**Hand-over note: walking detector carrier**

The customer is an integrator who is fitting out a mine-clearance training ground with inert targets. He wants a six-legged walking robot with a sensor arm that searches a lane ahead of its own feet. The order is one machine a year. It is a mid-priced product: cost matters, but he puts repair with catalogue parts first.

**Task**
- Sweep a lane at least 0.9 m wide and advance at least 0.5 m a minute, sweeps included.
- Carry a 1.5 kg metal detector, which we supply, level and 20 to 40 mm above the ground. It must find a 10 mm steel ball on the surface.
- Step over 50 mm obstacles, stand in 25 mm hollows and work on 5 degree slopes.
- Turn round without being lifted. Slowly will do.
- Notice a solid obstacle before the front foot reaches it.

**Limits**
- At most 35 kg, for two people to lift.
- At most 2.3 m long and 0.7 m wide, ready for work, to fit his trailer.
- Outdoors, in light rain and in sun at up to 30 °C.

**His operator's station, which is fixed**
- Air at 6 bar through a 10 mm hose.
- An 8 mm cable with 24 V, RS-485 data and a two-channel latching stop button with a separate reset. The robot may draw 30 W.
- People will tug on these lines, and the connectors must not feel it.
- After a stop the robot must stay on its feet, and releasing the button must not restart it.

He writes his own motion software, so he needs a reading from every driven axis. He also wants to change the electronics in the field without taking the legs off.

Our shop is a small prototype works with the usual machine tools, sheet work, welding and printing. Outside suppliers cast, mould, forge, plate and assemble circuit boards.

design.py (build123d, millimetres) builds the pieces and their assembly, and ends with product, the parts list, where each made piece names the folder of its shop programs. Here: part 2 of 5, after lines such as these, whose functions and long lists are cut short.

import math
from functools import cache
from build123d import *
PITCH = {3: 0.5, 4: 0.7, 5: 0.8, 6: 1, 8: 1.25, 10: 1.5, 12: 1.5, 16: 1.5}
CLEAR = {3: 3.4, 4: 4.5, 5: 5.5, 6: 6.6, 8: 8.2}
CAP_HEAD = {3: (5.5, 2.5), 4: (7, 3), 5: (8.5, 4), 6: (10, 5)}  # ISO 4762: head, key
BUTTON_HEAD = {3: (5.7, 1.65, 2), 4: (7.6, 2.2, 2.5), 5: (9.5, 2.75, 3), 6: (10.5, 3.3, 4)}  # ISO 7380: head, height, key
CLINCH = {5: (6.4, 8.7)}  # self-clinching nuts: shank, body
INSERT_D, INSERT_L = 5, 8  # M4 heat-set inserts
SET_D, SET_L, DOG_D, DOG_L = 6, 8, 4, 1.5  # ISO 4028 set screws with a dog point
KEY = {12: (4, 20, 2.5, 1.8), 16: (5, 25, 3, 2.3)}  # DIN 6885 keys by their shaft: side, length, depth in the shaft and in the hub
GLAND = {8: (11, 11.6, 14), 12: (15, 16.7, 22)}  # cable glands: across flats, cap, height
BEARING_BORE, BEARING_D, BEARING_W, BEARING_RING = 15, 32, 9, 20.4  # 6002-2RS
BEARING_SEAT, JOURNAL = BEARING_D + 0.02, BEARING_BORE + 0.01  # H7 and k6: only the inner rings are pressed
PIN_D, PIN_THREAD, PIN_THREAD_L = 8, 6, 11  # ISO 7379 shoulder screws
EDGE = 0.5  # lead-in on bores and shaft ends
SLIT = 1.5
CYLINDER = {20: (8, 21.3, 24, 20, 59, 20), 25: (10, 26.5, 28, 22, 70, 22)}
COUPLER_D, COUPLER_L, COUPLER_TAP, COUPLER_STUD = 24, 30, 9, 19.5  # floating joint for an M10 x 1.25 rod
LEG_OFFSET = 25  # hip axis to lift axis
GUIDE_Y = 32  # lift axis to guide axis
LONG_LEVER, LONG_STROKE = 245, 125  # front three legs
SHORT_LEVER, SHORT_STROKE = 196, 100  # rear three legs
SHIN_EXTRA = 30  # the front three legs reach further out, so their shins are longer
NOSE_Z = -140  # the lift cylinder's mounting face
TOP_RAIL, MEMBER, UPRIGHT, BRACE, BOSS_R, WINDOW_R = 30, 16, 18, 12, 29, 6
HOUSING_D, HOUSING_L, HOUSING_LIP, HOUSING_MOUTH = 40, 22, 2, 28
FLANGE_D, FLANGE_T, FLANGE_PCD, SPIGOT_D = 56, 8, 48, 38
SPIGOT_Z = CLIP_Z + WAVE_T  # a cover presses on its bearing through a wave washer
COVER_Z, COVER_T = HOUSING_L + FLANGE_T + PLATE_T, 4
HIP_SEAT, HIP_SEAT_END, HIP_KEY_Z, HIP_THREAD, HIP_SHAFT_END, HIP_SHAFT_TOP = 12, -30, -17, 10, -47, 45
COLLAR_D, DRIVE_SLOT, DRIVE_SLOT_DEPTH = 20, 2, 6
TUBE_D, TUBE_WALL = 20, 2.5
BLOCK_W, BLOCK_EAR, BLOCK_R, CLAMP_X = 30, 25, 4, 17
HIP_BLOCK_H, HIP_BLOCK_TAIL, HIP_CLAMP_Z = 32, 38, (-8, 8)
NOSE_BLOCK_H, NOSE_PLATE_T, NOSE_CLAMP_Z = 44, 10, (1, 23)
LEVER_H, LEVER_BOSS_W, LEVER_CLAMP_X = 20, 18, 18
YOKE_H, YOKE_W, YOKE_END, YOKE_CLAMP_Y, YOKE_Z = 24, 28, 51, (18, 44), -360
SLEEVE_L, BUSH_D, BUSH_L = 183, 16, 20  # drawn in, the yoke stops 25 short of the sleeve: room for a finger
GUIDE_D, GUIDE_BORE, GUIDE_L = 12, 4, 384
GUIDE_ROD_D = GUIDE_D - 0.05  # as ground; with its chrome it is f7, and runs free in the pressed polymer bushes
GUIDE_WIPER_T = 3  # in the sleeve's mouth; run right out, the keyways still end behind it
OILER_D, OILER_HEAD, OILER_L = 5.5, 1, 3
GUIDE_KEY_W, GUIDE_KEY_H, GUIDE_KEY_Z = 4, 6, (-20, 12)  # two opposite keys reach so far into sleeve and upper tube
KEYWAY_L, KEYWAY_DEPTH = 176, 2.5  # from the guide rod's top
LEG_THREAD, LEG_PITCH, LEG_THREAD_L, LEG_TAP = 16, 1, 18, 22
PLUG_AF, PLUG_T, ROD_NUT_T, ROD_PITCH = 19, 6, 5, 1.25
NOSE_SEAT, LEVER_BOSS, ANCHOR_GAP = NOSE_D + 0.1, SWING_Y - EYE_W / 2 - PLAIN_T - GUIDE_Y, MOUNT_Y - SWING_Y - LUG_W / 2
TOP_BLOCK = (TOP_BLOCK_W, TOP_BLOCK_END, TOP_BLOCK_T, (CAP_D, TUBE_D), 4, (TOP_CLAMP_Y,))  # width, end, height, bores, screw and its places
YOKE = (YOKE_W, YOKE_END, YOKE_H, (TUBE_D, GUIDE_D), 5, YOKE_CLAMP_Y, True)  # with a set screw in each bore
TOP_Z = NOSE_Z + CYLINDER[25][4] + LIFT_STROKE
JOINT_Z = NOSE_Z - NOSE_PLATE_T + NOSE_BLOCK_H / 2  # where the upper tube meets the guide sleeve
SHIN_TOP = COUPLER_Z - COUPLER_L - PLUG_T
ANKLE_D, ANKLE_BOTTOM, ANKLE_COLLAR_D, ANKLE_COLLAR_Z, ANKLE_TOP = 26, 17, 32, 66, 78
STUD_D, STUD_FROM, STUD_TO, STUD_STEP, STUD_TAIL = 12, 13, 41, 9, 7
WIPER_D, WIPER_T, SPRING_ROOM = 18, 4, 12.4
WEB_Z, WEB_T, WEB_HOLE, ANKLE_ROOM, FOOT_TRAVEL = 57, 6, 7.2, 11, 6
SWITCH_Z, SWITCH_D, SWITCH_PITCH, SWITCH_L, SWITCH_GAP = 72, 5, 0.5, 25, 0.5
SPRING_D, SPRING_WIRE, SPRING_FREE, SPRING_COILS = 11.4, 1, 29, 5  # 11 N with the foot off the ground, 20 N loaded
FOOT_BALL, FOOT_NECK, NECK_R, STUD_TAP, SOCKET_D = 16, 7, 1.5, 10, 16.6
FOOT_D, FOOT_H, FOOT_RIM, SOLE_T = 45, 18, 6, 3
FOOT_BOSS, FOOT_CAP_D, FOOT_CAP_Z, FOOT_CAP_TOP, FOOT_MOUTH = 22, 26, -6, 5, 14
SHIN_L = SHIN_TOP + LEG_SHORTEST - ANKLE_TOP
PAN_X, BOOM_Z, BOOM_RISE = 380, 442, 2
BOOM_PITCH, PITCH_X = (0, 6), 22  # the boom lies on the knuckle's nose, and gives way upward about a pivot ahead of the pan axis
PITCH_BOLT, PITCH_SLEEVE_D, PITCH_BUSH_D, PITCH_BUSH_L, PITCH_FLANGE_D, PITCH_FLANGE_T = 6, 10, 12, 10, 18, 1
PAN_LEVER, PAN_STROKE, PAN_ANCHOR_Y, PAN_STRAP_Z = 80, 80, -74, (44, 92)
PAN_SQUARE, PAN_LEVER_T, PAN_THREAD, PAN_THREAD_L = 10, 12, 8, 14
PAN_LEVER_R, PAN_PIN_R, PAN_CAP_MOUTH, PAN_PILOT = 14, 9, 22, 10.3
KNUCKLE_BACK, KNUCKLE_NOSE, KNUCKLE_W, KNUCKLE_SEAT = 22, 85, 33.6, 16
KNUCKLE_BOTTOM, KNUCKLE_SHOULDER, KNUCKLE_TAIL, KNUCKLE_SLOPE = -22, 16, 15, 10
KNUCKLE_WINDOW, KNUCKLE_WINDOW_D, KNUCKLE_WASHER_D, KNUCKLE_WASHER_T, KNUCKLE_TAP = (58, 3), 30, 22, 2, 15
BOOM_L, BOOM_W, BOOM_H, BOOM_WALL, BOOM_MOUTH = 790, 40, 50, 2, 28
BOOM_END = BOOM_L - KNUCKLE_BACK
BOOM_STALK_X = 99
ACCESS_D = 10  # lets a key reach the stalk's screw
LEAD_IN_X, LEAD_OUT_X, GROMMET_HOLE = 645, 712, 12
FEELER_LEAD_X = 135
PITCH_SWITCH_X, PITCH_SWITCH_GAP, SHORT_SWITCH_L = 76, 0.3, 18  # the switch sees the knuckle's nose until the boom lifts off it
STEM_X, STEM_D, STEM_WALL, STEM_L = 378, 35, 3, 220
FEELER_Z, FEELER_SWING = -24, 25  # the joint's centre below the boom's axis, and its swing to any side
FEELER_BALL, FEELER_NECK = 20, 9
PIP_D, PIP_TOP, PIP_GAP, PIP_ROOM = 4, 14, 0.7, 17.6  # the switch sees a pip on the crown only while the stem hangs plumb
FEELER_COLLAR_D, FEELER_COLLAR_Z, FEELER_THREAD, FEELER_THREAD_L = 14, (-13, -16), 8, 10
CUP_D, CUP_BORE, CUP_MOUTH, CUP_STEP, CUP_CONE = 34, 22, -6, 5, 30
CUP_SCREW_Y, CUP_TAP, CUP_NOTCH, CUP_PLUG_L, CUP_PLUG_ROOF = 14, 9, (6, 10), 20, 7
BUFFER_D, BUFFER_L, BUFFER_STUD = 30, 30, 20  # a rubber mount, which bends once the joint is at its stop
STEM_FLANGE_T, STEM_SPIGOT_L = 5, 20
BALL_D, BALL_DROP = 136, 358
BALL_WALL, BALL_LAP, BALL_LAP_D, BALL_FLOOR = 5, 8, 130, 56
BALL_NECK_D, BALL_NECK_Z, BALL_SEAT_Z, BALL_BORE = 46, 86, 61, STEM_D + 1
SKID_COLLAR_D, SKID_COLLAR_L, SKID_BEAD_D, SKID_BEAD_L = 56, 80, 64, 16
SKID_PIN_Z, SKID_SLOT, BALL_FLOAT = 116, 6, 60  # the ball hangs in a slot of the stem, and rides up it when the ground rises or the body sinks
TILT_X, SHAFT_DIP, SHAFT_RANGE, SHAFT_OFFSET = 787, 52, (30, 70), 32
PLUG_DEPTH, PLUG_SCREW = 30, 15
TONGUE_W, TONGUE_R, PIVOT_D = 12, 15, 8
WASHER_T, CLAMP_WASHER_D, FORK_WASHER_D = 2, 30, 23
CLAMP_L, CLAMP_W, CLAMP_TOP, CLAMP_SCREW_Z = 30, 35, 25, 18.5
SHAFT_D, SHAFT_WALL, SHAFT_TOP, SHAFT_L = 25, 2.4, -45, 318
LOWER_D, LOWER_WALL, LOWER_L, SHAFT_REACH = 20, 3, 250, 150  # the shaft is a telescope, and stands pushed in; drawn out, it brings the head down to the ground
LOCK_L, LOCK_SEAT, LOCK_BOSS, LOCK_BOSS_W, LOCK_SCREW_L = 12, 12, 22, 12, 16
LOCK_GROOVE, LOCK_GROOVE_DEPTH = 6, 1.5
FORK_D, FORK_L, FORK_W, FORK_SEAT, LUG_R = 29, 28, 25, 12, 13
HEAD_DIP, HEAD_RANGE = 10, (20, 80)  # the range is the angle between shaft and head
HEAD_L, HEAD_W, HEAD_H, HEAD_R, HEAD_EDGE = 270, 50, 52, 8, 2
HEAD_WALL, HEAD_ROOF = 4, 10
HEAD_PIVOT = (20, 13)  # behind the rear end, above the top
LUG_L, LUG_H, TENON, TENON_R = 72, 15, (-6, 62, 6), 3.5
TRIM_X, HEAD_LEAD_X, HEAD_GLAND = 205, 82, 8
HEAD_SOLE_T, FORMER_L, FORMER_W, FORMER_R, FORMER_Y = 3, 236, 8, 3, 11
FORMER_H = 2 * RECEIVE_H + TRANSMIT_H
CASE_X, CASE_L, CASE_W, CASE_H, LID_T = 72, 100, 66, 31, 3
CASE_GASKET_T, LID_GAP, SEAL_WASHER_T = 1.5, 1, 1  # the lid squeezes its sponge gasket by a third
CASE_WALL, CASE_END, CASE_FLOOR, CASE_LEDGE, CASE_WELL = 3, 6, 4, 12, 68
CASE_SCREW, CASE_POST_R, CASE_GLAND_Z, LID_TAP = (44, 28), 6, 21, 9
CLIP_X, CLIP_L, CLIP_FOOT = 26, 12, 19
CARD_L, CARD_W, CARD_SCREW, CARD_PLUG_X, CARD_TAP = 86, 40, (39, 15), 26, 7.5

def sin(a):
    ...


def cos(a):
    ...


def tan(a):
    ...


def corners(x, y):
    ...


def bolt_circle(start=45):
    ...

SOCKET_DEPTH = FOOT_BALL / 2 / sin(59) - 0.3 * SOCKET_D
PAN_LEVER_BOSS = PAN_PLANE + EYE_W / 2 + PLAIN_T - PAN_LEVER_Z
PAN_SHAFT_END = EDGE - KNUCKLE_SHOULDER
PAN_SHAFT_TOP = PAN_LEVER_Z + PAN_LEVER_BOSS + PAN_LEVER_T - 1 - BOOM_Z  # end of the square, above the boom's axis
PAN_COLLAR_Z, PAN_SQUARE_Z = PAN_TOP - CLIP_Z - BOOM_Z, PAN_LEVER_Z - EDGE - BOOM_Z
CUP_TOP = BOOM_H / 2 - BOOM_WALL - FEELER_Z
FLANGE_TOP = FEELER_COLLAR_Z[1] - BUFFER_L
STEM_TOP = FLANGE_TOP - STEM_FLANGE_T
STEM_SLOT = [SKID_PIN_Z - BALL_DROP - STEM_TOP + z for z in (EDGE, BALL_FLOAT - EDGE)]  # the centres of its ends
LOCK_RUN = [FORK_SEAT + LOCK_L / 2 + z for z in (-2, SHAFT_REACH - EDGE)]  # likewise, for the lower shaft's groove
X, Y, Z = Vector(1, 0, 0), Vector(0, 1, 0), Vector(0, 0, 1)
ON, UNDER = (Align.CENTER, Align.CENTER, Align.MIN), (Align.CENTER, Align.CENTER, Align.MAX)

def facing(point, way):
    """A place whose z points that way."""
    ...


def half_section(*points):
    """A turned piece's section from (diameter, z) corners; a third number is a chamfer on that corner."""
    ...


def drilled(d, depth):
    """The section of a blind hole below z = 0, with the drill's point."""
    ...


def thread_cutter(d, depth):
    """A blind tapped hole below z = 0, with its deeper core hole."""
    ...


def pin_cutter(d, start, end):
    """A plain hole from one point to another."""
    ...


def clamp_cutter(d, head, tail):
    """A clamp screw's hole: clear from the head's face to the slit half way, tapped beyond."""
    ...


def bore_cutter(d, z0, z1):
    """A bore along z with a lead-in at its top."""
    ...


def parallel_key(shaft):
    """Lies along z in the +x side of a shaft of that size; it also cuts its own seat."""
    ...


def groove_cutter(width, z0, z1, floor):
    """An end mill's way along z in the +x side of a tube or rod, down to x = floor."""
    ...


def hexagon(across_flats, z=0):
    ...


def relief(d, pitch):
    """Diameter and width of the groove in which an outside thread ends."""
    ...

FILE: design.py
# ================================================================ leg
def make_hip_block():
    """Origin on the upper tube's axis; the hip shaft passes behind the tube."""
    with BuildPart() as block:
        with BuildSketch(Plane.XY.offset(-HIP_BLOCK_H / 2)):
            with Locations(((BLOCK_EAR - HIP_BLOCK_TAIL) / 2, 0)):
                RectangleRounded(BLOCK_EAR + HIP_BLOCK_TAIL, BLOCK_W, BLOCK_R - 1)
            Rectangle(BLOCK_EAR, SLIT, align=(Align.MIN, Align.CENTER), mode=Mode.SUBTRACT)
        extrude(amount=HIP_BLOCK_H)
        add(bore_cutter(TUBE_D, -HIP_BLOCK_H / 2, HIP_BLOCK_H / 2), mode=Mode.SUBTRACT)
        add(pin_cutter(HIP_SEAT, (-LEG_OFFSET, -BLOCK_W, 0), (-LEG_OFFSET, BLOCK_W, 0)), mode=Mode.SUBTRACT)
        with Locations((-LEG_OFFSET, 0)):
            Box(KEY[HIP_SEAT][0], BLOCK_W, HIP_SEAT / 2 + KEY[HIP_SEAT][3], align=ON, mode=Mode.SUBTRACT)
        add(pin_cutter(SET_D, (0, 0, 0), (0, BLOCK_W, 0)), mode=Mode.SUBTRACT)
        for z in HIP_CLAMP_Z:
            add(clamp_cutter(5, (CLAMP_X, -BLOCK_W / 2, z), (CLAMP_X, BLOCK_W / 2, z)), mode=Mode.SUBTRACT)
    return block.part


def make_nose_block():
    """Origin on the lift axis, in the cylinder's mounting face. It joins upper tube and guide sleeve above its plate, so that a spanner has room on the nose nut."""
    with BuildPart() as block:
        with BuildSketch(Plane.XY.offset(-NOSE_PLATE_T)):
            with Locations(((BLOCK_W / 2 - BLOCK_EAR) / 2, GUIDE_Y)):
                RectangleRounded(BLOCK_EAR + BLOCK_W / 2, BLOCK_W, BLOCK_R - 1)
        extrude(amount=NOSE_BLOCK_H)
        with BuildSketch():
            Circle(BLOCK_W / 2)
            Rectangle(BLOCK_W, GUIDE_Y, align=(Align.CENTER, Align.MIN))
        extrude(amount=-NOSE_PLATE_T)
        fillet([e for e in block.edges().filter_by(Axis.Z) if abs(e.center().X + BLOCK_W / 2) + abs(e.center().Y - GUIDE_Y + BLOCK_W / 2) < 0.01], WINDOW_R - EDGE)
        Hole(NOSE_SEAT / 2)
        with Locations((0, GUIDE_Y, -NOSE_PLATE_T)):
            add(bore_cutter(TUBE_D, 0, NOSE_BLOCK_H), mode=Mode.SUBTRACT)
            Box(BLOCK_EAR, SLIT, NOSE_BLOCK_H, align=(Align.MAX, Align.CENTER, Align.MIN), mode=Mode.SUBTRACT)
        for z in NOSE_CLAMP_Z:
            add(clamp_cutter(5, (-CLAMP_X, GUIDE_Y + BLOCK_W / 2, z), (-CLAMP_X, GUIDE_Y - BLOCK_W / 2, z)), mode=Mode.SUBTRACT)
        add(pin_cutter(SET_D, (0, GUIDE_Y, NOSE_CLAMP_Z[0]), (0, GUIDE_Y + BLOCK_W, NOSE_CLAMP_Z[0])), mode=Mode.SUBTRACT)
    return block.part


def twin_clamp(width, end, height, bores, screw, screws_y, located=False):
    """Ties a round part on the lift axis to one on the guide axis; one slit runs through both bores."""
    with BuildPart() as clamp:
        with BuildSketch() as plan:
            Circle(width / 2)
            Rectangle(width, end, align=(Align.CENTER, Align.MIN))
            fillet(plan.vertices().group_by(Axis.Y)[-1], BLOCK_R - 1 if len(screws_y) > 1 else width / 3)
            Rectangle(SLIT, end, align=(Align.CENTER, Align.MIN), mode=Mode.SUBTRACT)
        extrude(amount=height)
        for y, d in zip((0, GUIDE_Y), bores):
            with Locations((0, y)):
                add(bore_cutter(d, 0, height), mode=Mode.SUBTRACT)
                if located:
                    add(pin_cutter(SET_D, (0, 0, height / 2), (width, 0, height / 2)), mode=Mode.SUBTRACT)
        for y in screws_y:
            add(clamp_cutter(screw, (width / 2, y, height / 2), (-width / 2, y, height / 2)), mode=Mode.SUBTRACT)
    return clamp.part


def make_top_block():
    return twin_clamp(*TOP_BLOCK)


def make_yoke():
    return twin_clamp(*YOKE)


def make_lever_collar():
    """Origin on the guide sleeve's axis; its boss takes the pin of the swing cylinder's eye."""
    with BuildPart() as collar:
        with BuildSketch(Plane.XY.offset(-LEVER_H / 2)) as plan:
            with Locations(((BLOCK_W / 2 - BLOCK_EAR) / 2, 0)):
                Rectangle(BLOCK_EAR + BLOCK_W / 2, BLOCK_W)
            fillet(plan.vertices().group_by(Axis.X)[0], BLOCK_R - 1)
            Polygon((-BLOCK_W / 2, BLOCK_W / 2), (BLOCK_W / 2, BLOCK_W / 2), (LEVER_BOSS_W / 2, LEVER_BOSS), (-LEVER_BOSS_W / 2 + 3, LEVER_BOSS), align=None)
            fillet([v for v in plan.vertices() if v.X > 0 and v.Y < 0], BLOCK_W / 3)
            fillet([v for v in plan.vertices() if abs(v.X + BLOCK_W / 2) < 0.01], BLOCK_R + EDGE)
            Rectangle(BLOCK_EAR, SLIT, align=(Align.MAX, Align.CENTER), mode=Mode.SUBTRACT)
        extrude(amount=LEVER_H)
        add(bore_cutter(TUBE_D, -LEVER_H / 2, LEVER_H / 2), mode=Mode.SUBTRACT)
        add(pin_cutter(PIN_THREAD, (0, 0, 0), (0, LEVER_BOSS, 0)), mode=Mode.SUBTRACT)
        add(pin_cutter(SET_D, (0, 0, 0), (BLOCK_W, 0, 0)), mode=Mode.SUBTRACT)
        add(clamp_cutter(5, (-LEVER_CLAMP_X, -BLOCK_W / 2, 0), (-LEVER_CLAMP_X, BLOCK_W / 2, 0)), mode=Mode.SUBTRACT)
    return collar.part


# Each clamp on a leg is placed by a set screw, whose dog point enters a hole in the tube: its side and its height on the tube.
UPPER_DOGS = [(Y, -JOINT_Z)]
SLEEVE_DOGS = [(Y, SLEEVE_L - JOINT_Z + NOSE_Z + NOSE_CLAMP_Z[0])] + [(X, SLEEVE_L - JOINT_Z - lever) for lever in (LONG_LEVER, SHORT_LEVER)]  # an oiler shuts the spare hole


def shin_dogs(length):
    return [(X, length - SHIN_TOP + YOKE_Z + YOKE_H / 2)]


def dog_holes(dogs):
    return [pin_cutter(DOG_D, Z * z, Z * z + side * TUBE_D) for side, z in dogs]


def make_upper_tube():
    with BuildPart() as tube:
        with BuildSketch():
            Circle(TUBE_D / 2)
            Circle(TUBE_D / 2 - TUBE_WALL, mode=Mode.SUBTRACT)
        extrude(amount=TOP_Z - JOINT_Z)
        with PolarLocations(0, 2):
            add(groove_cutter(GUIDE_KEY_W, -GUIDE_KEY_W, GUIDE_KEY_Z[1] - GUIDE_KEY_W / 2 + EDGE, 0), mode=Mode.SUBTRACT)
        add(dog_holes(UPPER_DOGS), mode=Mode.SUBTRACT)
    return tube.part


def seated_tube(length, seat, low, high):
    """The section of a leg tube with a seat or a thread, so deep, in each end."""
    bore = TUBE_D - 2 * TUBE_WALL
    return half_section((seat, 0, 0.3), (TUBE_D, 0, 0.3), (TUBE_D, length, 0.3), (seat, length, 0.3), (seat, length - high), (bore, length - high), (bore, low), (seat, low))


def make_guide_sleeve():
    """Its upper bush lies below the keys, its lower one behind the wiper."""
    with BuildPart() as sleeve:
        revolve(seated_tube(SLEEVE_L, BUSH_D, BUSH_L + GUIDE_WIPER_T, BUSH_L + 1 - GUIDE_KEY_Z[0]), Axis.Z)
        with PolarLocations(0, 2):
            add(groove_cutter(GUIDE_KEY_W, SLEEVE_L + GUIDE_KEY_Z[0] + GUIDE_KEY_W / 2, SLEEVE_L + GUIDE_KEY_W, 0), mode=Mode.SUBTRACT)
        add(dog_holes(SLEEVE_DOGS), mode=Mode.SUBTRACT)
    return sleeve.part


def shin(length):
    with BuildPart() as tube:
        revolve(seated_tube(length, LEG_THREAD, LEG_TAP, LEG_TAP), Axis.Z)
        add(dog_holes(shin_dogs(length)), mode=Mode.SUBTRACT)
    return tube.part


def make_shin_tube():
    return shin(SHIN_L)


def make_long_shin_tube():
    return shin(SHIN_L + SHIN_EXTRA)


def make_guide_bush():
    bore, outside = GUIDE_D + 0.08, BUSH_D + 0.05  # pressing it in closes the bore by 0.02
    with BuildPart() as bush:
        revolve(half_section((bore, 0, 0.3), (outside, 0, EDGE), (outside, BUSH_L, EDGE), (bore, BUSH_L, 0.3)), Axis.Z)
    return bush.part


ROD_KEYWAY, ROD_SEAT = (GUIDE_KEY_W, GUIDE_L - KEYWAY_L, GUIDE_L + GUIDE_KEY_W), (DOG_D, YOKE_H / 2 - EDGE, YOKE_H / 2 + EDGE)  # for a key, and for the yoke's set screw


def make_guide_rod():
    with BuildPart() as rod:
        revolve(half_section((GUIDE_BORE, 0), (GUIDE_ROD_D, 0, 1), (GUIDE_ROD_D, GUIDE_L, 1), (GUIDE_BORE, GUIDE_L)), Axis.Z)
        with PolarLocations(0, 2):
            add(groove_cutter(*ROD_KEYWAY, GUIDE_D / 2 - KEYWAY_DEPTH), mode=Mode.SUBTRACT)
        add(groove_cutter(*ROD_SEAT, GUIDE_D / 2 - KEYWAY_DEPTH), mode=Mode.SUBTRACT)
    return rod.part


def make_guide_key():
    """Two opposite keys take the guide rod's twist as a couple, so that neither the bushes nor the piston rod feel it; they also clock upper tube and sleeve."""
    with BuildPart() as key:
        with BuildSketch(Plane.YZ.offset(GUIDE_D / 2 - KEYWAY_DEPTH + 0.2)):
            with Locations((0, sum(GUIDE_KEY_Z) / 2)):
                SlotOverall(GUIDE_KEY_Z[1] - GUIDE_KEY_Z[0], GUIDE_KEY_W - 0.06, rotation=90)
        extrude(amount=GUIDE_KEY_H)
    return key.part


def make_shin_plug():
    """Joins the floating joint to the shin tube; the tube's end is z = 0."""
    neck, neck_l = relief(LEG_THREAD, LEG_PITCH)
    with BuildPart() as plug:
        extrude(hexagon(PLUG_AF), PLUG_T)
        revolve(half_section((0, 0), (neck, 0), (neck, -neck_l), (LEG_THREAD, -neck_l), (LEG_THREAD, -LEG_THREAD_L, 0.8), (0, -LEG_THREAD_L)), Axis.Z)
        Hole(CYLINDER[25][0] / 2)
    return plug.part


def make_ankle():
    neck, neck_l = relief(LEG_THREAD, LEG_PITCH)
    top = ANKLE_TOP + LEG_THREAD_L
    with BuildPart() as ankle:
        revolve(half_section((WIPER_D, ANKLE_BOTTOM, EDGE), (ANKLE_D, ANKLE_BOTTOM, 2), (ANKLE_D, ANKLE_COLLAR_Z), (ANKLE_COLLAR_D, ANKLE_COLLAR_Z, 1), (ANKLE_COLLAR_D, ANKLE_TOP, 1),
                             (neck, ANKLE_TOP), (neck, ANKLE_TOP + neck_l), (LEG_THREAD, ANKLE_TOP + neck_l), (LEG_THREAD, top, 0.8), (ANKLE_ROOM, top),
                             (ANKLE_ROOM, WEB_Z + WEB_T), (WEB_HOLE, WEB_Z + WEB_T), (WEB_HOLE, WEB_Z), (SPRING_ROOM, WEB_Z), (SPRING_ROOM, STUD_TO), (BUSH_D, STUD_TO),
                             (BUSH_D, ANKLE_BOTTOM + WIPER_T), (WIPER_D, ANKLE_BOTTOM + WIPER_T)), Axis.Z)
        add(pin_cutter(SWITCH_D, (0, 0, SWITCH_Z), (-ANKLE_COLLAR_D, 0, SWITCH_Z)), mode=Mode.SUBTRACT)
    return ankle.part


def make_ball_stud():
    """Its step stands on the ankle's web when the foot is loaded."""
    top = WEB_Z + WEB_T + FOOT_TRAVEL
    with BuildPart() as stud:
        Sphere(FOOT_BALL / 2)
        revolve(half_section((0, 0), (FOOT_NECK, 0), (FOOT_NECK, STUD_FROM), (STUD_D, STUD_FROM), (STUD_D, STUD_TO, 0.3), (STUD_STEP, STUD_TO), (STUD_STEP, WEB_Z),
                             (STUD_TAIL, WEB_Z), (STUD_TAIL, top, 0.3), (0, top)), Axis.Z)
        fillet([e for e in stud.edges().filter_by(GeomType.CIRCLE) if abs(e.radius - FOOT_NECK / 2) < 0.01 and 0 < e.arc_center.Z <= STUD_FROM], NECK_R)
        with Locations((0, 0, top)):
            add(thread_cutter(5, STUD_TAP), mode=Mode.SUBTRACT)
    return stud.part


def make_foot_spring():
    """As fitted, with the foot loaded."""
    with BuildPart() as spring:
        with BuildSketch():
            Circle(SPRING_D / 2)
            Circle(SPRING_D / 2 - SPRING_WIRE, mode=Mode.SUBTRACT)
        extrude(amount=WEB_Z - STUD_TO)
    return spring.part


def make_foot():
    """The ball stands in the point of a drilled hole."""
    sole = SOLE_T - FOOT_H
    with BuildPart() as foot:
        revolve(half_section((0, sole), (FOOT_D, sole), (FOOT_D, sole + FOOT_RIM), (FOOT_CAP_D + 2, FOOT_CAP_Z), (FOOT_BOSS - 0.06, FOOT_CAP_Z), (FOOT_BOSS - 0.06, 0, EDGE), (0, 0)), Axis.Z)
        revolve(drilled(SOCKET_D, SOCKET_DEPTH), Axis.Z, mode=Mode.SUBTRACT)
    return foot.part


def make_foot_cap():
    lip = FOOT_CAP_TOP - EDGE
    with BuildPart() as cap:
        revolve(half_section((FOOT_BOSS, FOOT_CAP_Z, 0.3), (FOOT_CAP_D, FOOT_CAP_Z), (FOOT_CAP_D, FOOT_CAP_TOP, 2.5), (FOOT_MOUTH, FOOT_CAP_TOP), (FOOT_MOUTH, lip),
                             (FOOT_MOUTH + 2 * (lip - EDGE) * tan(30), EDGE), (FOOT_BOSS, EDGE)), Axis.Z)
    return cap.part


def make_sole():
    with BuildPart() as sole:
        Cylinder(FOOT_D / 2, SOLE_T, align=ON)
    return sole.part


# ================================================================ pan axis
def make_pan_cover():
    face = COVER_Z + COVER_T
    with BuildPart() as cover:
        revolve(half_section((HOUSING_MOUTH, SPIGOT_Z), (BEARING_D - 0.1, SPIGOT_Z, EDGE), (BEARING_D - 0.1, COVER_Z), (FLANGE_D, COVER_Z), (FLANGE_D, face, EDGE),
                             (PAN_CAP_MOUTH, face), (PAN_CAP_MOUTH, COVER_Z), (HOUSING_MOUTH, COVER_Z)), Axis.Z)
        with Locations(*bolt_circle()):
            Hole(CLEAR[4] / 2)
    return cover.part


def make_pan_shaft():
    """Origin at the height of the boom's pivot. A square drives it at the top, and a key drives the knuckle."""
    neck, neck_l = relief(PAN_THREAD, PITCH[PAN_THREAD])
    end = PAN_SHAFT_TOP + PAN_THREAD_L
    with BuildPart() as shaft:
        revolve(half_section((0, PAN_SHAFT_END), (KNUCKLE_SEAT - 0.02, PAN_SHAFT_END, EDGE), (KNUCKLE_SEAT - 0.02, KNUCKLE_SHOULDER), (COLLAR_D, KNUCKLE_SHOULDER), (COLLAR_D, PAN_COLLAR_Z),
                             (JOURNAL, PAN_COLLAR_Z), (JOURNAL, PAN_SQUARE_Z, 0.2), (0, PAN_SQUARE_Z)), Axis.Z)
        with BuildSketch(Plane.XY.offset(PAN_SQUARE_Z)):
            Rectangle(PAN_SQUARE - 0.04, PAN_SQUARE - 0.04)
        extrude(amount=PAN_SHAFT_TOP - PAN_SQUARE_Z)
        revolve(half_section((0, PAN_SHAFT_TOP), (neck, PAN_SHAFT_TOP), (neck, PAN_SHAFT_TOP + neck_l), (PAN_THREAD, PAN_SHAFT_TOP + neck_l), (PAN_THREAD, end, 0.9), (0, end)), Axis.Z)
        add(parallel_key(KNUCKLE_SEAT), mode=Mode.SUBTRACT)
        with Locations(facing((0, 0, PAN_SHAFT_END), -Z)):
            add(thread_cutter(6, KNUCKLE_TAP), mode=Mode.SUBTRACT)
    return shaft.part


def make_pan_lever():
    """Its hub stands on the upper bearing at z = 0."""
    with BuildPart() as lever:
        with BuildSketch(Plane.XY.offset(PAN_LEVER_BOSS)):
            with BuildLine():
                slope = (PAN_LEVER_R - PAN_PIN_R) / PAN_LEVER
                across = math.sqrt(1 - slope ** 2)
                hub, tip = (PAN_LEVER_R * across, PAN_LEVER_R * slope), (PAN_PIN_R * across, PAN_LEVER + PAN_PIN_R * slope)
                Line(hub, tip)
                ThreePointArc(tip, (0, PAN_LEVER + PAN_PIN_R), (-tip[0], tip[1]))
                Line((-tip[0], tip[1]), (-hub[0], hub[1]))
                ThreePointArc((-hub[0], hub[1]), (0, -PAN_LEVER_R), hub)
            make_face()
        extrude(amount=PAN_LEVER_T)
        Cylinder(COLLAR_D / 2, PAN_LEVER_BOSS, align=ON)
        with Locations((0, PAN_LEVER)):
            Hole(PIN_THREAD / 2)
        Box(PAN_SQUARE, PAN_SQUARE, PAN_LEVER_BOSS + PAN_LEVER_T, align=ON, mode=Mode.SUBTRACT)
        Hole(PAN_PILOT / 2)
    return lever.part


def make_knuckle():
    """Lies inside the boom's root. The boom's roof rests on its nose, and the boom's floor meets the nose's underside."""
    side, _, _, keyway = KEY[KNUCKLE_SEAT]
    with BuildPart() as knuckle:
        with BuildSketch(Plane.XZ):
            Polygon((-KNUCKLE_BACK, KNUCKLE_BOTTOM), (KNUCKLE_NOSE, KNUCKLE_BOTTOM), (KNUCKLE_NOSE, KNUCKLE_TAIL + (KNUCKLE_BACK + KNUCKLE_NOSE) * tan(KNUCKLE_SLOPE)),
                    (-KNUCKLE_BACK, KNUCKLE_TAIL), align=None)
            with Locations((PITCH_X, 0)):
                for pitch in BOOM_PITCH:
                    Rectangle(BOOM_L, BOOM_H - 2 * BOOM_WALL, rotation=BOOM_RISE + pitch, mode=Mode.INTERSECT)
                Circle(PITCH_BUSH_D / 2, mode=Mode.SUBTRACT)
            with Locations(KNUCKLE_WINDOW):
                Circle(KNUCKLE_WINDOW_D / 2, mode=Mode.SUBTRACT)
        extrude(amount=KNUCKLE_W / 2, both=True)
        with Locations((0, 0, BOOM_H / 2)):
            CounterBoreHole(KNUCKLE_SEAT / 2, COLLAR_D / 2 + 1, BOOM_H / 2 - KNUCKLE_SHOULDER)
        with Locations((0, 0, -KNUCKLE_SHOULDER)):
            Cylinder(KNUCKLE_WASHER_D / 2 + EDGE, BOOM_H, align=UNDER, mode=Mode.SUBTRACT)
        Box(KNUCKLE_SEAT / 2 + keyway, side, BOOM_H, align=(Align.MIN, Align.CENTER, Align.CENTER), mode=Mode.SUBTRACT)
    return knuckle.part


def make_pitch_sleeve():
    """The boom's pivot: a bolt clamps it between the boom's walls, and it turns in the knuckle's bushes."""
    length = BOOM_W - 2 * BOOM_WALL
    with BuildPart() as sleeve:
        revolve(half_section((PITCH_BOLT + 0.1, 0), (PITCH_SLEEVE_D, 0), (PITCH_SLEEVE_D, length, 0.3), (PITCH_BOLT + 0.1, length)), Axis.Z)
    return sleeve.part


# ================================================================ boom and feeler
BOOM_TOP_HOLES = [(0, 0, BOOM_MOUTH), (BOOM_STALK_X, 0, ACCESS_D), (STEM_X, -CUP_SCREW_Y, CLEAR[3]), (STEM_X, CUP_SCREW_Y, CLEAR[3]), (LEAD_OUT_X, 0, GROMMET_HOLE)]
BOOM_BOTTOM_HOLES = [(0, 0, BOOM_MOUTH), (BOOM_STALK_X, 0, CLEAR[5]), (FEELER_LEAD_X, 0, GROMMET_HOLE), (STEM_X, 0, CUP_D), (LEAD_IN_X, 0, GROMMET_HOLE)]
BOOM_SIDE_HOLES = [(PITCH_X, PITCH_BOLT + 0.1), (BOOM_END - PLUG_SCREW, CLEAR[5])]


def make_boom():
    with BuildPart() as boom:
        with BuildSketch(Plane.YZ.offset(BOOM_END - BOOM_L)):
            Rectangle(BOOM_W, BOOM_H)
            Rectangle(BOOM_W - 2 * BOOM_WALL, BOOM_H - 2 * BOOM_WALL, mode=Mode.SUBTRACT)
        extrude(amount=BOOM_L)
        for way, holes in ((1, BOOM_TOP_HOLES), (-1, BOOM_BOTTOM_HOLES)):
            for x, y, d in holes:
                add(pin_cutter(d, (x, y, 0), (x, y, way * BOOM_H)), mode=Mode.SUBTRACT)
        add(pin_cutter(SWITCH_D, (PITCH_SWITCH_X, 0, 0), (PITCH_SWITCH_X, 0, BOOM_H)), mode=Mode.SUBTRACT)
        for x, d in BOOM_SIDE_HOLES:
            add(pin_cutter(d, (x, -BOOM_W, 0), (x, BOOM_W, 0)), mode=Mode.SUBTRACT)
    return boom.part


def make_feeler_cup():
    """Origin at the joint's centre. It is screwed up against the boom's roof; the stud's ball hangs in its cone, and the switch's lead leaves by the notch."""
    room, collar = FEELER_BALL + 0.2, -BOOM_H / 2 - FEELER_Z - 0.2
    cone_z = lambda d: (d * cos(CUP_CONE) - FEELER_BALL) / 2 / sin(CUP_CONE)
    mouth = (FEELER_BALL + 2 * (CUP_MOUTH + EDGE) * sin(CUP_CONE)) / cos(CUP_CONE)
    with BuildPart() as cup:
        revolve(half_section((mouth, CUP_MOUTH), (BOOM_W, CUP_MOUTH, 1), (BOOM_W, collar), (CUP_D - 0.2, collar), (CUP_D - 0.2, CUP_TOP, EDGE), (CUP_BORE, CUP_TOP, EDGE),
                             (CUP_BORE, CUP_STEP), (room, CUP_STEP), (room, cone_z(room)), (mouth, cone_z(mouth))), Axis.Z)
        with Locations((0, 0, CUP_TOP)):
            Box(BOOM_W, *CUP_NOTCH, align=UNDER, mode=Mode.SUBTRACT)
            with Locations((0, -CUP_SCREW_Y), (0, CUP_SCREW_Y)):
                add(thread_cutter(3, CUP_TAP), mode=Mode.SUBTRACT)
    return cup.part


def make_feeler_plug():
    """Glued onto the cup's step: its rim shuts the ball in, the pip swings in its hollow, and its roof carries the switch."""
    top = CUP_STEP + CUP_PLUG_L
    with BuildPart() as plug:
        revolve(half_section((PIP_ROOM, CUP_STEP), (CUP_BORE - 0.1, CUP_STEP, 0.3), (CUP_BORE - 0.1, top), (SWITCH_D, top), (SWITCH_D, top - CUP_PLUG_ROOF), (PIP_ROOM, top - CUP_PLUG_ROOF)), Axis.Z)
    return plug.part


def make_feeler_stud():
    """Origin at the centre of its ball."""
    (high, low), (neck, neck_l) = FEELER_COLLAR_Z, relief(FEELER_THREAD, PITCH[FEELER_THREAD])
    with BuildPart() as stud:
        Sphere(FEELER_BALL / 2)
        revolve(half_section((0, 0), (0, low - FEELER_THREAD_L), (FEELER_THREAD, low - FEELER_THREAD_L, 0.9), (FEELER_THREAD, low - neck_l), (neck, low - neck_l), (neck, low),
                             (FEELER_COLLAR_D, low), (FEELER_COLLAR_D, high), (FEELER_NECK, high), (FEELER_NECK, 0)), Axis.Z)
        fillet([e for e in stud.edges().filter_by(GeomType.CIRCLE) if abs(e.radius - FEELER_NECK / 2) < 0.01 and high <= e.arc_center.Z + 0.01 < 0], NECK_R)
        Cylinder(PIP_D / 2, PIP_TOP, align=ON)
    return stud.part


def make_stem_flange():
    """Origin at the joint's centre; the buffer is screwed flat onto its face, and its spigot is glued into the stem."""
    spigot, end = STEM_D - 2 * STEM_WALL - 0.2, STEM_TOP - STEM_SPIGOT_L
    with BuildPart() as flange:
        revolve(half_section((FEELER_THREAD, FLANGE_TOP), (STEM_D, FLANGE_TOP, 2), (STEM_D, STEM_TOP), (spigot, STEM_TOP), (spigot, end, 1), (FEELER_THREAD, end)), Axis.Z)
    return flange.part


def make_stem():
    with BuildPart() as stem:
        with BuildSketch():
            Circle(STEM_D / 2)
            Circle(STEM_D / 2 - STEM_WALL, mode=Mode.SUBTRACT)
        extrude(amount=-STEM_L)
        add(groove_cutter(SKID_SLOT, *STEM_SLOT, 0), rotation=(0, 0, 90), mode=Mode.SUBTRACT)
    return stem.part

def make_skid_collar():
    """Origin at the centre of the ball."""
    top, bore = BALL_SEAT_Z + SKID_COLLAR_L, STEM_D + 0.3
    with BuildPart() as collar:
        revolve(half_section((BALL_NECK_D + 0.2, BALL_SEAT_Z, EDGE), (SKID_COLLAR_D, BALL_SEAT_Z), (SKID_COLLAR_D, top - SKID_BEAD_L), (SKID_BEAD_D, top - SKID_BEAD_L, 3), (SKID_BEAD_D, top, 6),
                             (bore, top, 1), (bore, BALL_NECK_Z + EDGE), (BALL_NECK_D + 0.2, BALL_NECK_Z + EDGE)), Axis.Z)
        add(pin_cutter(5, (0, 0, SKID_PIN_Z), (0, SKID_BEAD_D, SKID_PIN_Z)), mode=Mode.SUBTRACT)
    return collar.part


def make_ball_top():
    with BuildPart() as half:
        Sphere(BALL_D / 2)
        with Locations((0, 0, BALL_SEAT_Z)):
            Box(BALL_D, BALL_D, BALL_D, align=ON, mode=Mode.SUBTRACT)
        revolve(half_section((0, BALL_SEAT_Z), (BALL_NECK_D, BALL_SEAT_Z), (BALL_NECK_D, BALL_NECK_Z, 1), (0, BALL_NECK_Z)), Axis.Z)
        split(bisect_by=Plane.XY)
        revolve(ball_room(1, BALL_SEAT_Z - BALL_WALL), Axis.Z, mode=Mode.SUBTRACT)
        Cylinder(BALL_LAP_D / 2 + 0.1, BALL_LAP + EDGE, align=ON, mode=Mode.SUBTRACT)
        Hole(BALL_BORE / 2)
    return half.part


def ball_room(way, depth):
    """The section of the room in a half of the ball, flat at that depth."""
    r = BALL_D / 2 - BALL_WALL
    rim = Vector(math.sqrt(r * r - depth * depth), way * depth)
    arc = Edge.make_three_point_arc((r, 0), (r * cos(30), way * r * sin(30)), rim)
    return Plane.XZ * Face(Wire([arc, *Wire.make_polygon([rim, (0, way * depth), (0, 0), (r, 0)], close=False).edges()]))


def make_ball_bottom():
    with BuildPart() as half:
        Sphere(BALL_D / 2)
        split(bisect_by=Plane.XY, keep=Keep.BOTTOM)
        revolve(ball_room(-1, BALL_FLOOR), Axis.Z, mode=Mode.SUBTRACT)
        revolve(half_section((BALL_D - 2 * BALL_WALL, 0), (BALL_LAP_D, 0), (BALL_LAP_D, BALL_LAP, EDGE), (BALL_D - 2 * BALL_WALL, BALL_LAP)), Axis.Z)
    return half.part


# ================================================================ detector
def stop_nose(r, first, last, reach):
    """The round end of a tongue between two stop faces: points from one face's end, over the arc, to the other's."""
    on = lambda a: Vector(r * cos(a), r * sin(a))
    return on(first) + Vector(sin(first), -cos(first)) * reach, on(first), on((first + last) / 2), on(last), on(last) + Vector(-sin(last), cos(last)) * reach


def make_tip_plug():
    """Origin on the shaft's pivot; the flanks of its tongue stop the clamp."""
    back, w, h = BOOM_END - TILT_X, BOOM_W - 2 * BOOM_WALL - 0.2, BOOM_H - 2 * BOOM_WALL - 0.2
    low, a, mid, b, high = stop_nose(TONGUE_R - 0.05, 90 - SHAFT_RANGE[1], 90 - SHAFT_RANGE[0], CLAMP_L / 2)
    with BuildPart() as plug:
        with BuildSketch(Plane.XZ):
            with BuildLine():
                Polyline(b, high, (high.X - 5, h / 2), (back - PLUG_DEPTH + 1, h / 2), (back - PLUG_DEPTH, h / 2 - 1), (back - PLUG_DEPTH, 1 - h / 2), (back - PLUG_DEPTH + 1, -h / 2), (low.X - 10, -h / 2), low, a)
                ThreePointArc(a, mid, b)
            make_face()
        extrude(amount=w / 2, both=True)
        for side in (-1, 1):
            with Locations((back + BOOM_H / 2, side * (TONGUE_W + w) / 2, 0)):
                Box(BOOM_H, w, BOOM_H, mode=Mode.SUBTRACT)
        add(pin_cutter(CLEAR[PIVOT_D], (0, -w, 0), (0, w, 0)), mode=Mode.SUBTRACT)
        add(pin_cutter(5, (back - PLUG_SCREW, -w, 0), (back - PLUG_SCREW, w, 0)), mode=Mode.SUBTRACT)
    return plug.part


def make_shaft_clamp():
    """Origin on its pivot, x along the shaft."""
    top = SHAFT_OFFSET + CLAMP_TOP
    with BuildPart() as clamp:
        with BuildSketch(Plane.XZ) as side:
            Circle(CLAMP_L / 2)
            Rectangle(CLAMP_L, top, align=(Align.CENTER, Align.MIN))
            fillet(side.vertices().group_by(Axis.Y)[-1], 8)
        extrude(amount=CLAMP_W / 2, both=True)
        with Locations((0, 0, TONGUE_R)):
            Box(CLAMP_L, TONGUE_W + 2 * WASHER_T, 2 * CLAMP_L, align=UNDER, mode=Mode.SUBTRACT)
        with Locations((0, 0, SHAFT_OFFSET)):
            Box(CLAMP_L, SLIT, CLAMP_TOP, align=ON, mode=Mode.SUBTRACT)
        add(pin_cutter(SHAFT_D, (-CLAMP_L, 0, SHAFT_OFFSET), (CLAMP_L, 0, SHAFT_OFFSET)), mode=Mode.SUBTRACT)
        add(pin_cutter(CLEAR[PIVOT_D], (0, -CLAMP_W, 0), (0, CLAMP_W, 0)), mode=Mode.SUBTRACT)
        add(clamp_cutter(4, (0, CLAMP_W / 2, SHAFT_OFFSET + CLAMP_SCREW_Z), (0, -CLAMP_W / 2, SHAFT_OFFSET + CLAMP_SCREW_Z)), mode=Mode.SUBTRACT)
    return clamp.part


def friction_washer(d):
    with BuildPart() as washer:
        Cylinder(d / 2, WASHER_T, align=ON)
        Hole(CLEAR[PIVOT_D] / 2)
    return washer.part


def make_clamp_washer():
    return friction_washer(CLAMP_WASHER_D)


def make_fork_washer():
    return friction_washer(FORK_WASHER_D)


def make_detector_shaft():
    with BuildPart() as shaft:
        with BuildSketch(Plane.YZ):
            Circle(SHAFT_D / 2)
            Circle(SHAFT_D / 2 - SHAFT_WALL, mode=Mode.SUBTRACT)
        extrude(amount=SHAFT_L)
    return shaft.part


def make_lower_shaft():
    """Slides in the detector shaft; z = 0 is glued into the fork. The lock screw's tip runs in its groove, keeps the head upright and stops it."""
    with BuildPart() as shaft:
        with BuildSketch():
            Circle(LOWER_D / 2)
            Circle(LOWER_D / 2 - LOWER_WALL, mode=Mode.SUBTRACT)
        extrude(amount=LOWER_L)
        add(groove_cutter(LOCK_GROOVE, *LOCK_RUN, LOWER_D / 2 - LOCK_GROOVE_DEPTH), mode=Mode.SUBTRACT)
    return shaft.part


def make_shaft_lock():
    """Glued over the detector shaft's end, which is z = 0; its boss takes the lock screw."""
    with BuildPart() as lock:
        with BuildSketch(Plane.XY.offset(-LOCK_L)) as plan:
            Circle(FORK_D / 2)
            Rectangle(LOCK_BOSS_W, LOCK_BOSS, align=(Align.CENTER, Align.MIN))
            fillet([v for v in plan.vertices() if 0 < v.Y < LOCK_BOSS - EDGE], BLOCK_R + EDGE)
        extrude(amount=LOCK_L + LOCK_SEAT)
        Hole(SHAFT_D / 2 - SHAFT_WALL)
        Cylinder((SHAFT_D + 0.1) / 2, LOCK_SEAT, align=ON, mode=Mode.SUBTRACT)
        add(pin_cutter(5, (0, 0, -LOCK_L / 2), (0, LOCK_BOSS, -LOCK_L / 2)), mode=Mode.SUBTRACT)
    return lock.part


def make_case_clip():
    """Origin on the shaft's axis; the case is screwed to its -y face."""
    with BuildPart() as clip:
        with BuildSketch(Plane.YZ):
            RectangleRounded(CLAMP_W, 2 * CLAMP_TOP, 2)
            Circle(SHAFT_D / 2, mode=Mode.SUBTRACT)
            Rectangle(SLIT, CLAMP_TOP, align=(Align.CENTER, Align.MIN), mode=Mode.SUBTRACT)
        extrude(amount=CLIP_L / 2, both=True)
        add(clamp_cutter(4, (0, CLAMP_W / 2, CLAMP_SCREW_Z), (0, -CLAMP_W / 2, CLAMP_SCREW_Z)), mode=Mode.SUBTRACT)
        add(pin_cutter(4, (0, -CLAMP_W, -CLIP_FOOT), (0, CLAMP_W, -CLIP_FOOT)), mode=Mode.SUBTRACT)
    return clip.part


CASE_MOUNTS = [(x, -CLIP_FOOT) for x in (-CLIP_X, CLIP_X)]


def case_room():
    """The opening of the case, between its four corner posts."""
    with BuildSketch() as room:
        Rectangle(CASE_L - 2 * CASE_END, CASE_W - 2 * CASE_WALL)
        with Locations(*corners(CASE_L / 2, CASE_W / 2)):
            Rectangle(4 * CASE_POST_R, 4 * CASE_POST_R - 4, mode=Mode.SUBTRACT)
        fillet([v for v in room.vertices() if abs(v.X) > CASE_L / 2 - CASE_END - 1 or abs(v.Y) > CASE_W / 2 - CASE_WALL - 1], BLOCK_R + EDGE)
    return room.sketch


def make_detector_case():
    """Its back is z = 0; the board lies on two ledges, over the sealed screws that hold the case."""
    with BuildPart() as case:
        with BuildSketch():
            RectangleRounded(CASE_L, CASE_W, BLOCK_R)
        extrude(amount=CASE_H)
        extrude(Pos(0, 0, CASE_LEDGE) * case_room(), CASE_H, mode=Mode.SUBTRACT)
        with BuildSketch(Plane.XY.offset(CASE_FLOOR)):
            RectangleRounded(CASE_WELL, CASE_W - 2 * CASE_WALL - 4, BLOCK_R + EDGE)
        extrude(amount=CASE_H, mode=Mode.SUBTRACT)
        with Locations(*[(x, y, CASE_H) for x, y in corners(*CASE_SCREW)]):
            add(thread_cutter(3, LID_TAP), mode=Mode.SUBTRACT)
        with Locations(*[(x, y, CASE_LEDGE) for x, y in corners(*CARD_SCREW)]):
            add(thread_cutter(3, CARD_TAP), mode=Mode.SUBTRACT)
        with Locations(*CASE_MOUNTS):
            Hole(CLEAR[4] / 2)
        add(pin_cutter(12, (-CASE_L, 0, CASE_GLAND_Z), (CASE_L, 0, CASE_GLAND_Z)), mode=Mode.SUBTRACT)
    return case.part


def make_case_gasket():
    with BuildPart() as gasket:
        with BuildSketch():
            RectangleRounded(CASE_L, CASE_W, BLOCK_R)
            add(case_room(), mode=Mode.SUBTRACT)
        extrude(amount=CASE_GASKET_T)
        with Locations(*corners(*CASE_SCREW)):
            Hole(CLEAR[3] / 2)
    return gasket.part


def make_detector_lid():
    with BuildPart() as lid:
        with BuildSketch():
            RectangleRounded(CASE_L, CASE_W, BLOCK_R)
        extrude(amount=LID_T)
        with Locations(*corners(*CASE_SCREW)):
            Hole(CLEAR[3] / 2)
    return lid.part


def fork_section():
    seat = LOWER_D + 0.1
    shank = half_section((0, 0), (FORK_D, 0), (FORK_D, FORK_L, EDGE), (seat, FORK_L), (seat, FORK_L - FORK_SEAT), (0, FORK_L - FORK_SEAT))
    with BuildSketch(Plane.XZ) as section:
        Circle(FORK_D / 2)
        split(bisect_by=Plane.YZ)
        add(Plane.XZ.to_local_coords(shank))
    return section.sketch.face()


def make_shaft_fork():
    """Origin on the head's pivot; its seat opens along +z, for the lower shaft."""
    with BuildPart() as fork:
        revolve(fork_section(), Axis.Z)
        with Locations((0, 0, LUG_R)):
            Box(FORK_D, TONGUE_W + 2 * WASHER_T, 2 * FORK_D, align=UNDER, mode=Mode.SUBTRACT)
        with Locations(*[(0, s * (FORK_W + FORK_D) / 2, LUG_R) for s in (-1, 1)]):
            Box(FORK_D, FORK_D, 2 * FORK_D, align=UNDER, mode=Mode.SUBTRACT)
        add(pin_cutter(CLEAR[PIVOT_D], (0, -FORK_D, 0), (0, FORK_D, 0)), mode=Mode.SUBTRACT)
    return fork.part


def make_head_lug():
    """Origin on the head's pivot; its flanks stop the fork, its tenon is glued into the shell."""
    base, (start, end, depth) = -HEAD_PIVOT[1], TENON
    high, a, mid, b, low = stop_nose(LUG_R - 0.05, 180 - HEAD_RANGE[1], 180 - HEAD_RANGE[0], 12)
    with BuildPart() as lug:
        with BuildSketch(Plane.XZ) as side:
            with BuildLine():
                Polyline(b, low, (low.X, base), (start, base), (start, base - depth), (end, base - depth), (end, base), (LUG_L, base), (LUG_L, base + LUG_H), (high.X + 16, base + LUG_H), high, a)
                ThreePointArc(a, mid, b)
            make_face()
            fillet([v for v in side.vertices() if abs(v.Y - base - LUG_H) < 0.01], WINDOW_R)
            fillet([v for v in side.vertices() if abs(v.Y - base) < 0.01 and start - EDGE < v.X < end + EDGE], TENON_R)
        extrude(amount=TONGUE_W / 2, both=True)
        add(pin_cutter(CLEAR[PIVOT_D], (0, -TONGUE_W, 0), (0, TONGUE_W, 0)), mode=Mode.SUBTRACT)
    return lug.part


def make_head_shell():
    """Origin in the middle of its underside, which the sole closes."""
    pivot, (start, end, depth) = HEAD_PIVOT[0] - HEAD_L / 2, TENON
    with BuildPart() as shell:
        with BuildSketch():
            RectangleRounded(HEAD_L, HEAD_W, HEAD_R)
        extrude(amount=HEAD_H)
        chamfer(shell.edges().group_by(Axis.Z)[-1], HEAD_EDGE)
        with BuildSketch():
            RectangleRounded(HEAD_L - 2 * HEAD_WALL, HEAD_W - 2 * HEAD_WALL, HEAD_R - 1)
        extrude(amount=HEAD_H - HEAD_ROOF, mode=Mode.SUBTRACT)
        with BuildSketch():
            RectangleRounded(HEAD_L - HEAD_WALL, HEAD_W - HEAD_WALL, HEAD_R - 1)
        extrude(amount=HEAD_SOLE_T, mode=Mode.SUBTRACT)
        with BuildSketch(Plane.XY.offset(HEAD_H)):
            with Locations((pivot + (start + end) / 2, 0)):
                RectangleRounded(end - start + 4 * TENON_R, TONGUE_W + 0.2, TENON_R)
        extrude(amount=-depth - EDGE, mode=Mode.SUBTRACT)
        with Locations((pivot + HEAD_LEAD_X, 0)):
            Hole(HEAD_GLAND / 2)
        with Locations((pivot + TRIM_X, 0)):
            Hole(8 / 2)
    return shell.part


def make_head_sole():
    """Closes the head, and carries the two formers, which seat all three coils."""
    with BuildPart() as sole:
        with BuildSketch():
            RectangleRounded(HEAD_L - HEAD_WALL - 0.2, HEAD_W - HEAD_WALL - 0.2, HEAD_R - 1.1)
        extrude(amount=HEAD_SOLE_T)
        with BuildSketch(Plane.XY.offset(HEAD_SOLE_T)):
            with Locations((0, -FORMER_Y), (0, FORMER_Y)):
                RectangleRounded(FORMER_L, FORMER_W, FORMER_R)
        extrude(amount=FORMER_H)
    return sole.part


# ================================================================ bought parts
@cache
def cap_screw(d, length):
    head, key = CAP_HEAD[d]
    with BuildPart() as screw:
        revolve(half_section((0, -length), (d, -length, 0.1 * d), (d, 0), (head, 0), (head, d, 0.08 * d), (0, d)), Axis.Z)
        extrude(hexagon(key, d), -0.55 * d, mode=Mode.SUBTRACT)
    return screw.part


@cache
def button_screw(d, length):
    head, height, key = BUTTON_HEAD[d]
    with BuildPart() as screw:
        revolve(half_section((0, -length), (d, -length, 0.1 * d), (d, 0), (head, 0), (head, 0.15 * height), (0.8 * head, 0.65 * height), (0.45 * head, height), (0, height)), Axis.Z)
        extrude(hexagon(key, height), -0.6 * height, mode=Mode.SUBTRACT)
    return screw.part


@cache
def sunk_screw(d, head, length):
    with BuildPart() as screw:
        revolve(half_section((0, -length), (d, -length, 0.1 * d), (d, (d - head) / 2), (head, 0), (0, 0)), Axis.Z)
        extrude(hexagon(CAP_HEAD[d][1] - EDGE), -0.4 * d, mode=Mode.SUBTRACT)
    return screw.part


@cache
def shoulder_screw(length):
    """The shoulder stands on z = 0."""
    with BuildPart() as screw:
        revolve(half_section((0, -PIN_THREAD_L), (PIN_THREAD, -PIN_THREAD_L, 0.6), (PIN_THREAD, 0), (PIN_D - 0.04, 0), (PIN_D - 0.04, length), (13, length), (13, length + 5.5, EDGE), (0, length + 5.5)), Axis.Z)
        extrude(hexagon(4, length + 5.5), -3, mode=Mode.SUBTRACT)
    return screw.part


@cache
def hex_bolt(d, across, head, length):
    with BuildPart() as bolt:
        revolve(half_section((0, -length), (d, -length, 0.1 * d), (d, 0), (0, 0)), Axis.Z)
        extrude(hexagon(across), head)
    return bolt.part


@cache
def nut(d, across, height, insert=0):
    with BuildPart() as made:
        extrude(hexagon(across), height)
        if insert:
            revolve(half_section((0, height), (0.94 * across, height), (0.8 * across, height + insert), (0, height + insert)), Axis.Z)
        Hole(d / 2)
    return made.part


@cache
def ring(bore, outside, height):
    with BuildPart() as made:
        Cylinder(outside / 2, height, align=ON)
        Hole(bore / 2)
    return made.part


def bearing_rings():
    """Inner and outer ring."""
    low, high, raceway = BEARING_W / 2 - 0.8, BEARING_W / 2 + 0.8, BEARING_RING - 0.8
    with BuildPart() as inner:
        revolve(half_section((BEARING_BORE, 0, 0.3), (BEARING_RING, 0), (BEARING_RING, low), (raceway, low), (raceway, high), (BEARING_RING, high), (BEARING_RING, BEARING_W), (BEARING_BORE, BEARING_W, 0.3)), Axis.Z)
    low, high, band, bore = low + 0.02, high - 0.02, raceway + 0.04, BEARING_RING + 0.6
    with BuildPart() as outer:
        revolve(half_section((bore, 0), (BEARING_D, 0, 0.3), (BEARING_D, BEARING_W, 0.3), (bore, BEARING_W), (bore, high), (band, high), (band, low), (bore, low)), Axis.Z)
    return inner.part, outer.part


def make_insert():
    with BuildPart() as insert:
        Cylinder(INSERT_D / 2, INSERT_L, align=UNDER)
        Hole(4 / 2)
    return insert.part


@cache
def clinch_nut(d):
    shank, body = CLINCH[d]
    with BuildPart() as made:
        revolve(half_section((d, -0.9), (shank, -0.9), (shank, 0), (body, 0), (body, 2), (d, 2)), Axis.Z)
    return made.part


@cache
def gland(d):
    across, cap, height = GLAND[d]
    with BuildPart() as made:
        revolve(half_section((0, -8), (d, -8), (d, 5.5), (cap, 5.5), (cap, height, 2.5), (0, height)), Axis.Z)
        extrude(hexagon(across), 3.5)
        Hole(d / 4 + EDGE)
    return made.part


@cache
def board_spacer(length, stud):
    with BuildPart() as spacer:
        extrude(hexagon(5.5), length)
        with Locations((0, 0, length)):
            Hole(3 / 2, 7 if stud else None)
        if stud:
            Cylinder(3 / 2, stud, align=UNDER)
    return spacer.part


def make_wing_nut():
    with BuildPart() as wing:
        Cone(8, 6.4, 10.4, align=ON)
        with BuildSketch(Plane.XZ):
            Polygon((-7, 3.7), (7, 3.7), (20, 18.4), (13.6, 20.8), (5, 10.4), (-5, 10.4), (-13.6, 20.8), (-20, 18.4), align=None)
        extrude(amount=1.6, both=True)
        Hole(PIVOT_D / 2)
    return wing.part


def make_lock_screw():
    with BuildPart() as screw:
        revolve(half_section((0, -LOCK_SCREW_L), (5, -LOCK_SCREW_L, 0.3), (5, 0), (16, 0, 0.4), (16, 5, 0.4), (0, 5)), Axis.Z)
    return screw.part


def make_oiler():
    """Its head stands on z = 0."""
    with BuildPart() as oiler:
        revolve(half_section((0, -OILER_L), (DOG_D + 0.1, -OILER_L, 0.3), (DOG_D + 0.1, 0), (OILER_D, 0), (OILER_D, OILER_HEAD, 0.3), (0, OILER_HEAD)), Axis.Z)
    return oiler.part


def make_feeler_buffer():
    """A rubber cylinder between two steel plates: tapped at z = 0, with a stud below."""
    end = -BUFFER_L - BUFFER_STUD
    with BuildPart() as buffer:
        revolve(half_section((0, 0), (0, end), (FEELER_THREAD, end, 0.8), (FEELER_THREAD, -BUFFER_L), (BUFFER_D, -BUFFER_L, EDGE), (BUFFER_D, 0, EDGE)), Axis.Z)
        Hole(FEELER_THREAD / 2, FEELER_THREAD_L + 2)
    return buffer.part


def make_set_screw():
    """Its shoulder is z = 0."""
    top = SET_L - DOG_L
    with BuildPart() as screw:
        revolve(half_section((0, -DOG_L), (DOG_D - 0.1, -DOG_L), (DOG_D - 0.1, 0), (SET_D, 0, EDGE), (SET_D, top, EDGE), (0, top)), Axis.Z)
        extrude(hexagon(3, top), -3.5, mode=Mode.SUBTRACT)
    return screw.part


def make_floating_joint():
    """Its socket's mouth is z = 0. The stud floats 0.5 to any side and tilts 5 degrees."""
    rod, end = CYLINDER[25][0], -COUPLER_L - COUPLER_STUD
    with BuildPart() as joint:
        extrude(hexagon(17), -8)
        revolve(half_section((0, -8), (0, end), (rod, end, 0.8), (rod, -COUPLER_L), (13, -COUPLER_L), (13, 4 - COUPLER_L), (COUPLER_D, 4 - COUPLER_L, 1), (COUPLER_D, -8, 1)), Axis.Z)
        Hole(rod / 2, COUPLER_TAP + 1)
    return joint.part


def make_tube_cap():
    """Its ribs grip the upper tube's bore; the vent lets the guide rod breathe."""
    rib, neck = TUBE_D - 2 * TUBE_WALL + 0.08, TUBE_D - 2 * TUBE_WALL - 2  # the ribs are drawn as fitted
    ribs = [point for z in (-11, -7.5, -4) for point in ((neck, z), (rib, z + 1), (rib, z + 2), (neck, z + 2))]
    with BuildPart() as cap:
        revolve(half_section((1, -11), *ribs, (neck, 0), (TUBE_D, 0), (TUBE_D, 2.5, 1), (1, 2.5)), Axis.Z)
    return cap.part


def make_pitch_bush():
    """Its flange stands on z = 0."""
    bore, outside, end = PITCH_SLEEVE_D + 0.05, PITCH_BUSH_D + 0.04, PITCH_FLANGE_T - PITCH_BUSH_L
    with BuildPart() as bush:
        revolve(half_section((bore, end), (outside, end, 0.3), (outside, 0), (PITCH_FLANGE_D, 0), (PITCH_FLANGE_D, PITCH_FLANGE_T), (bore, PITCH_FLANGE_T)), Axis.Z)
    return bush.part
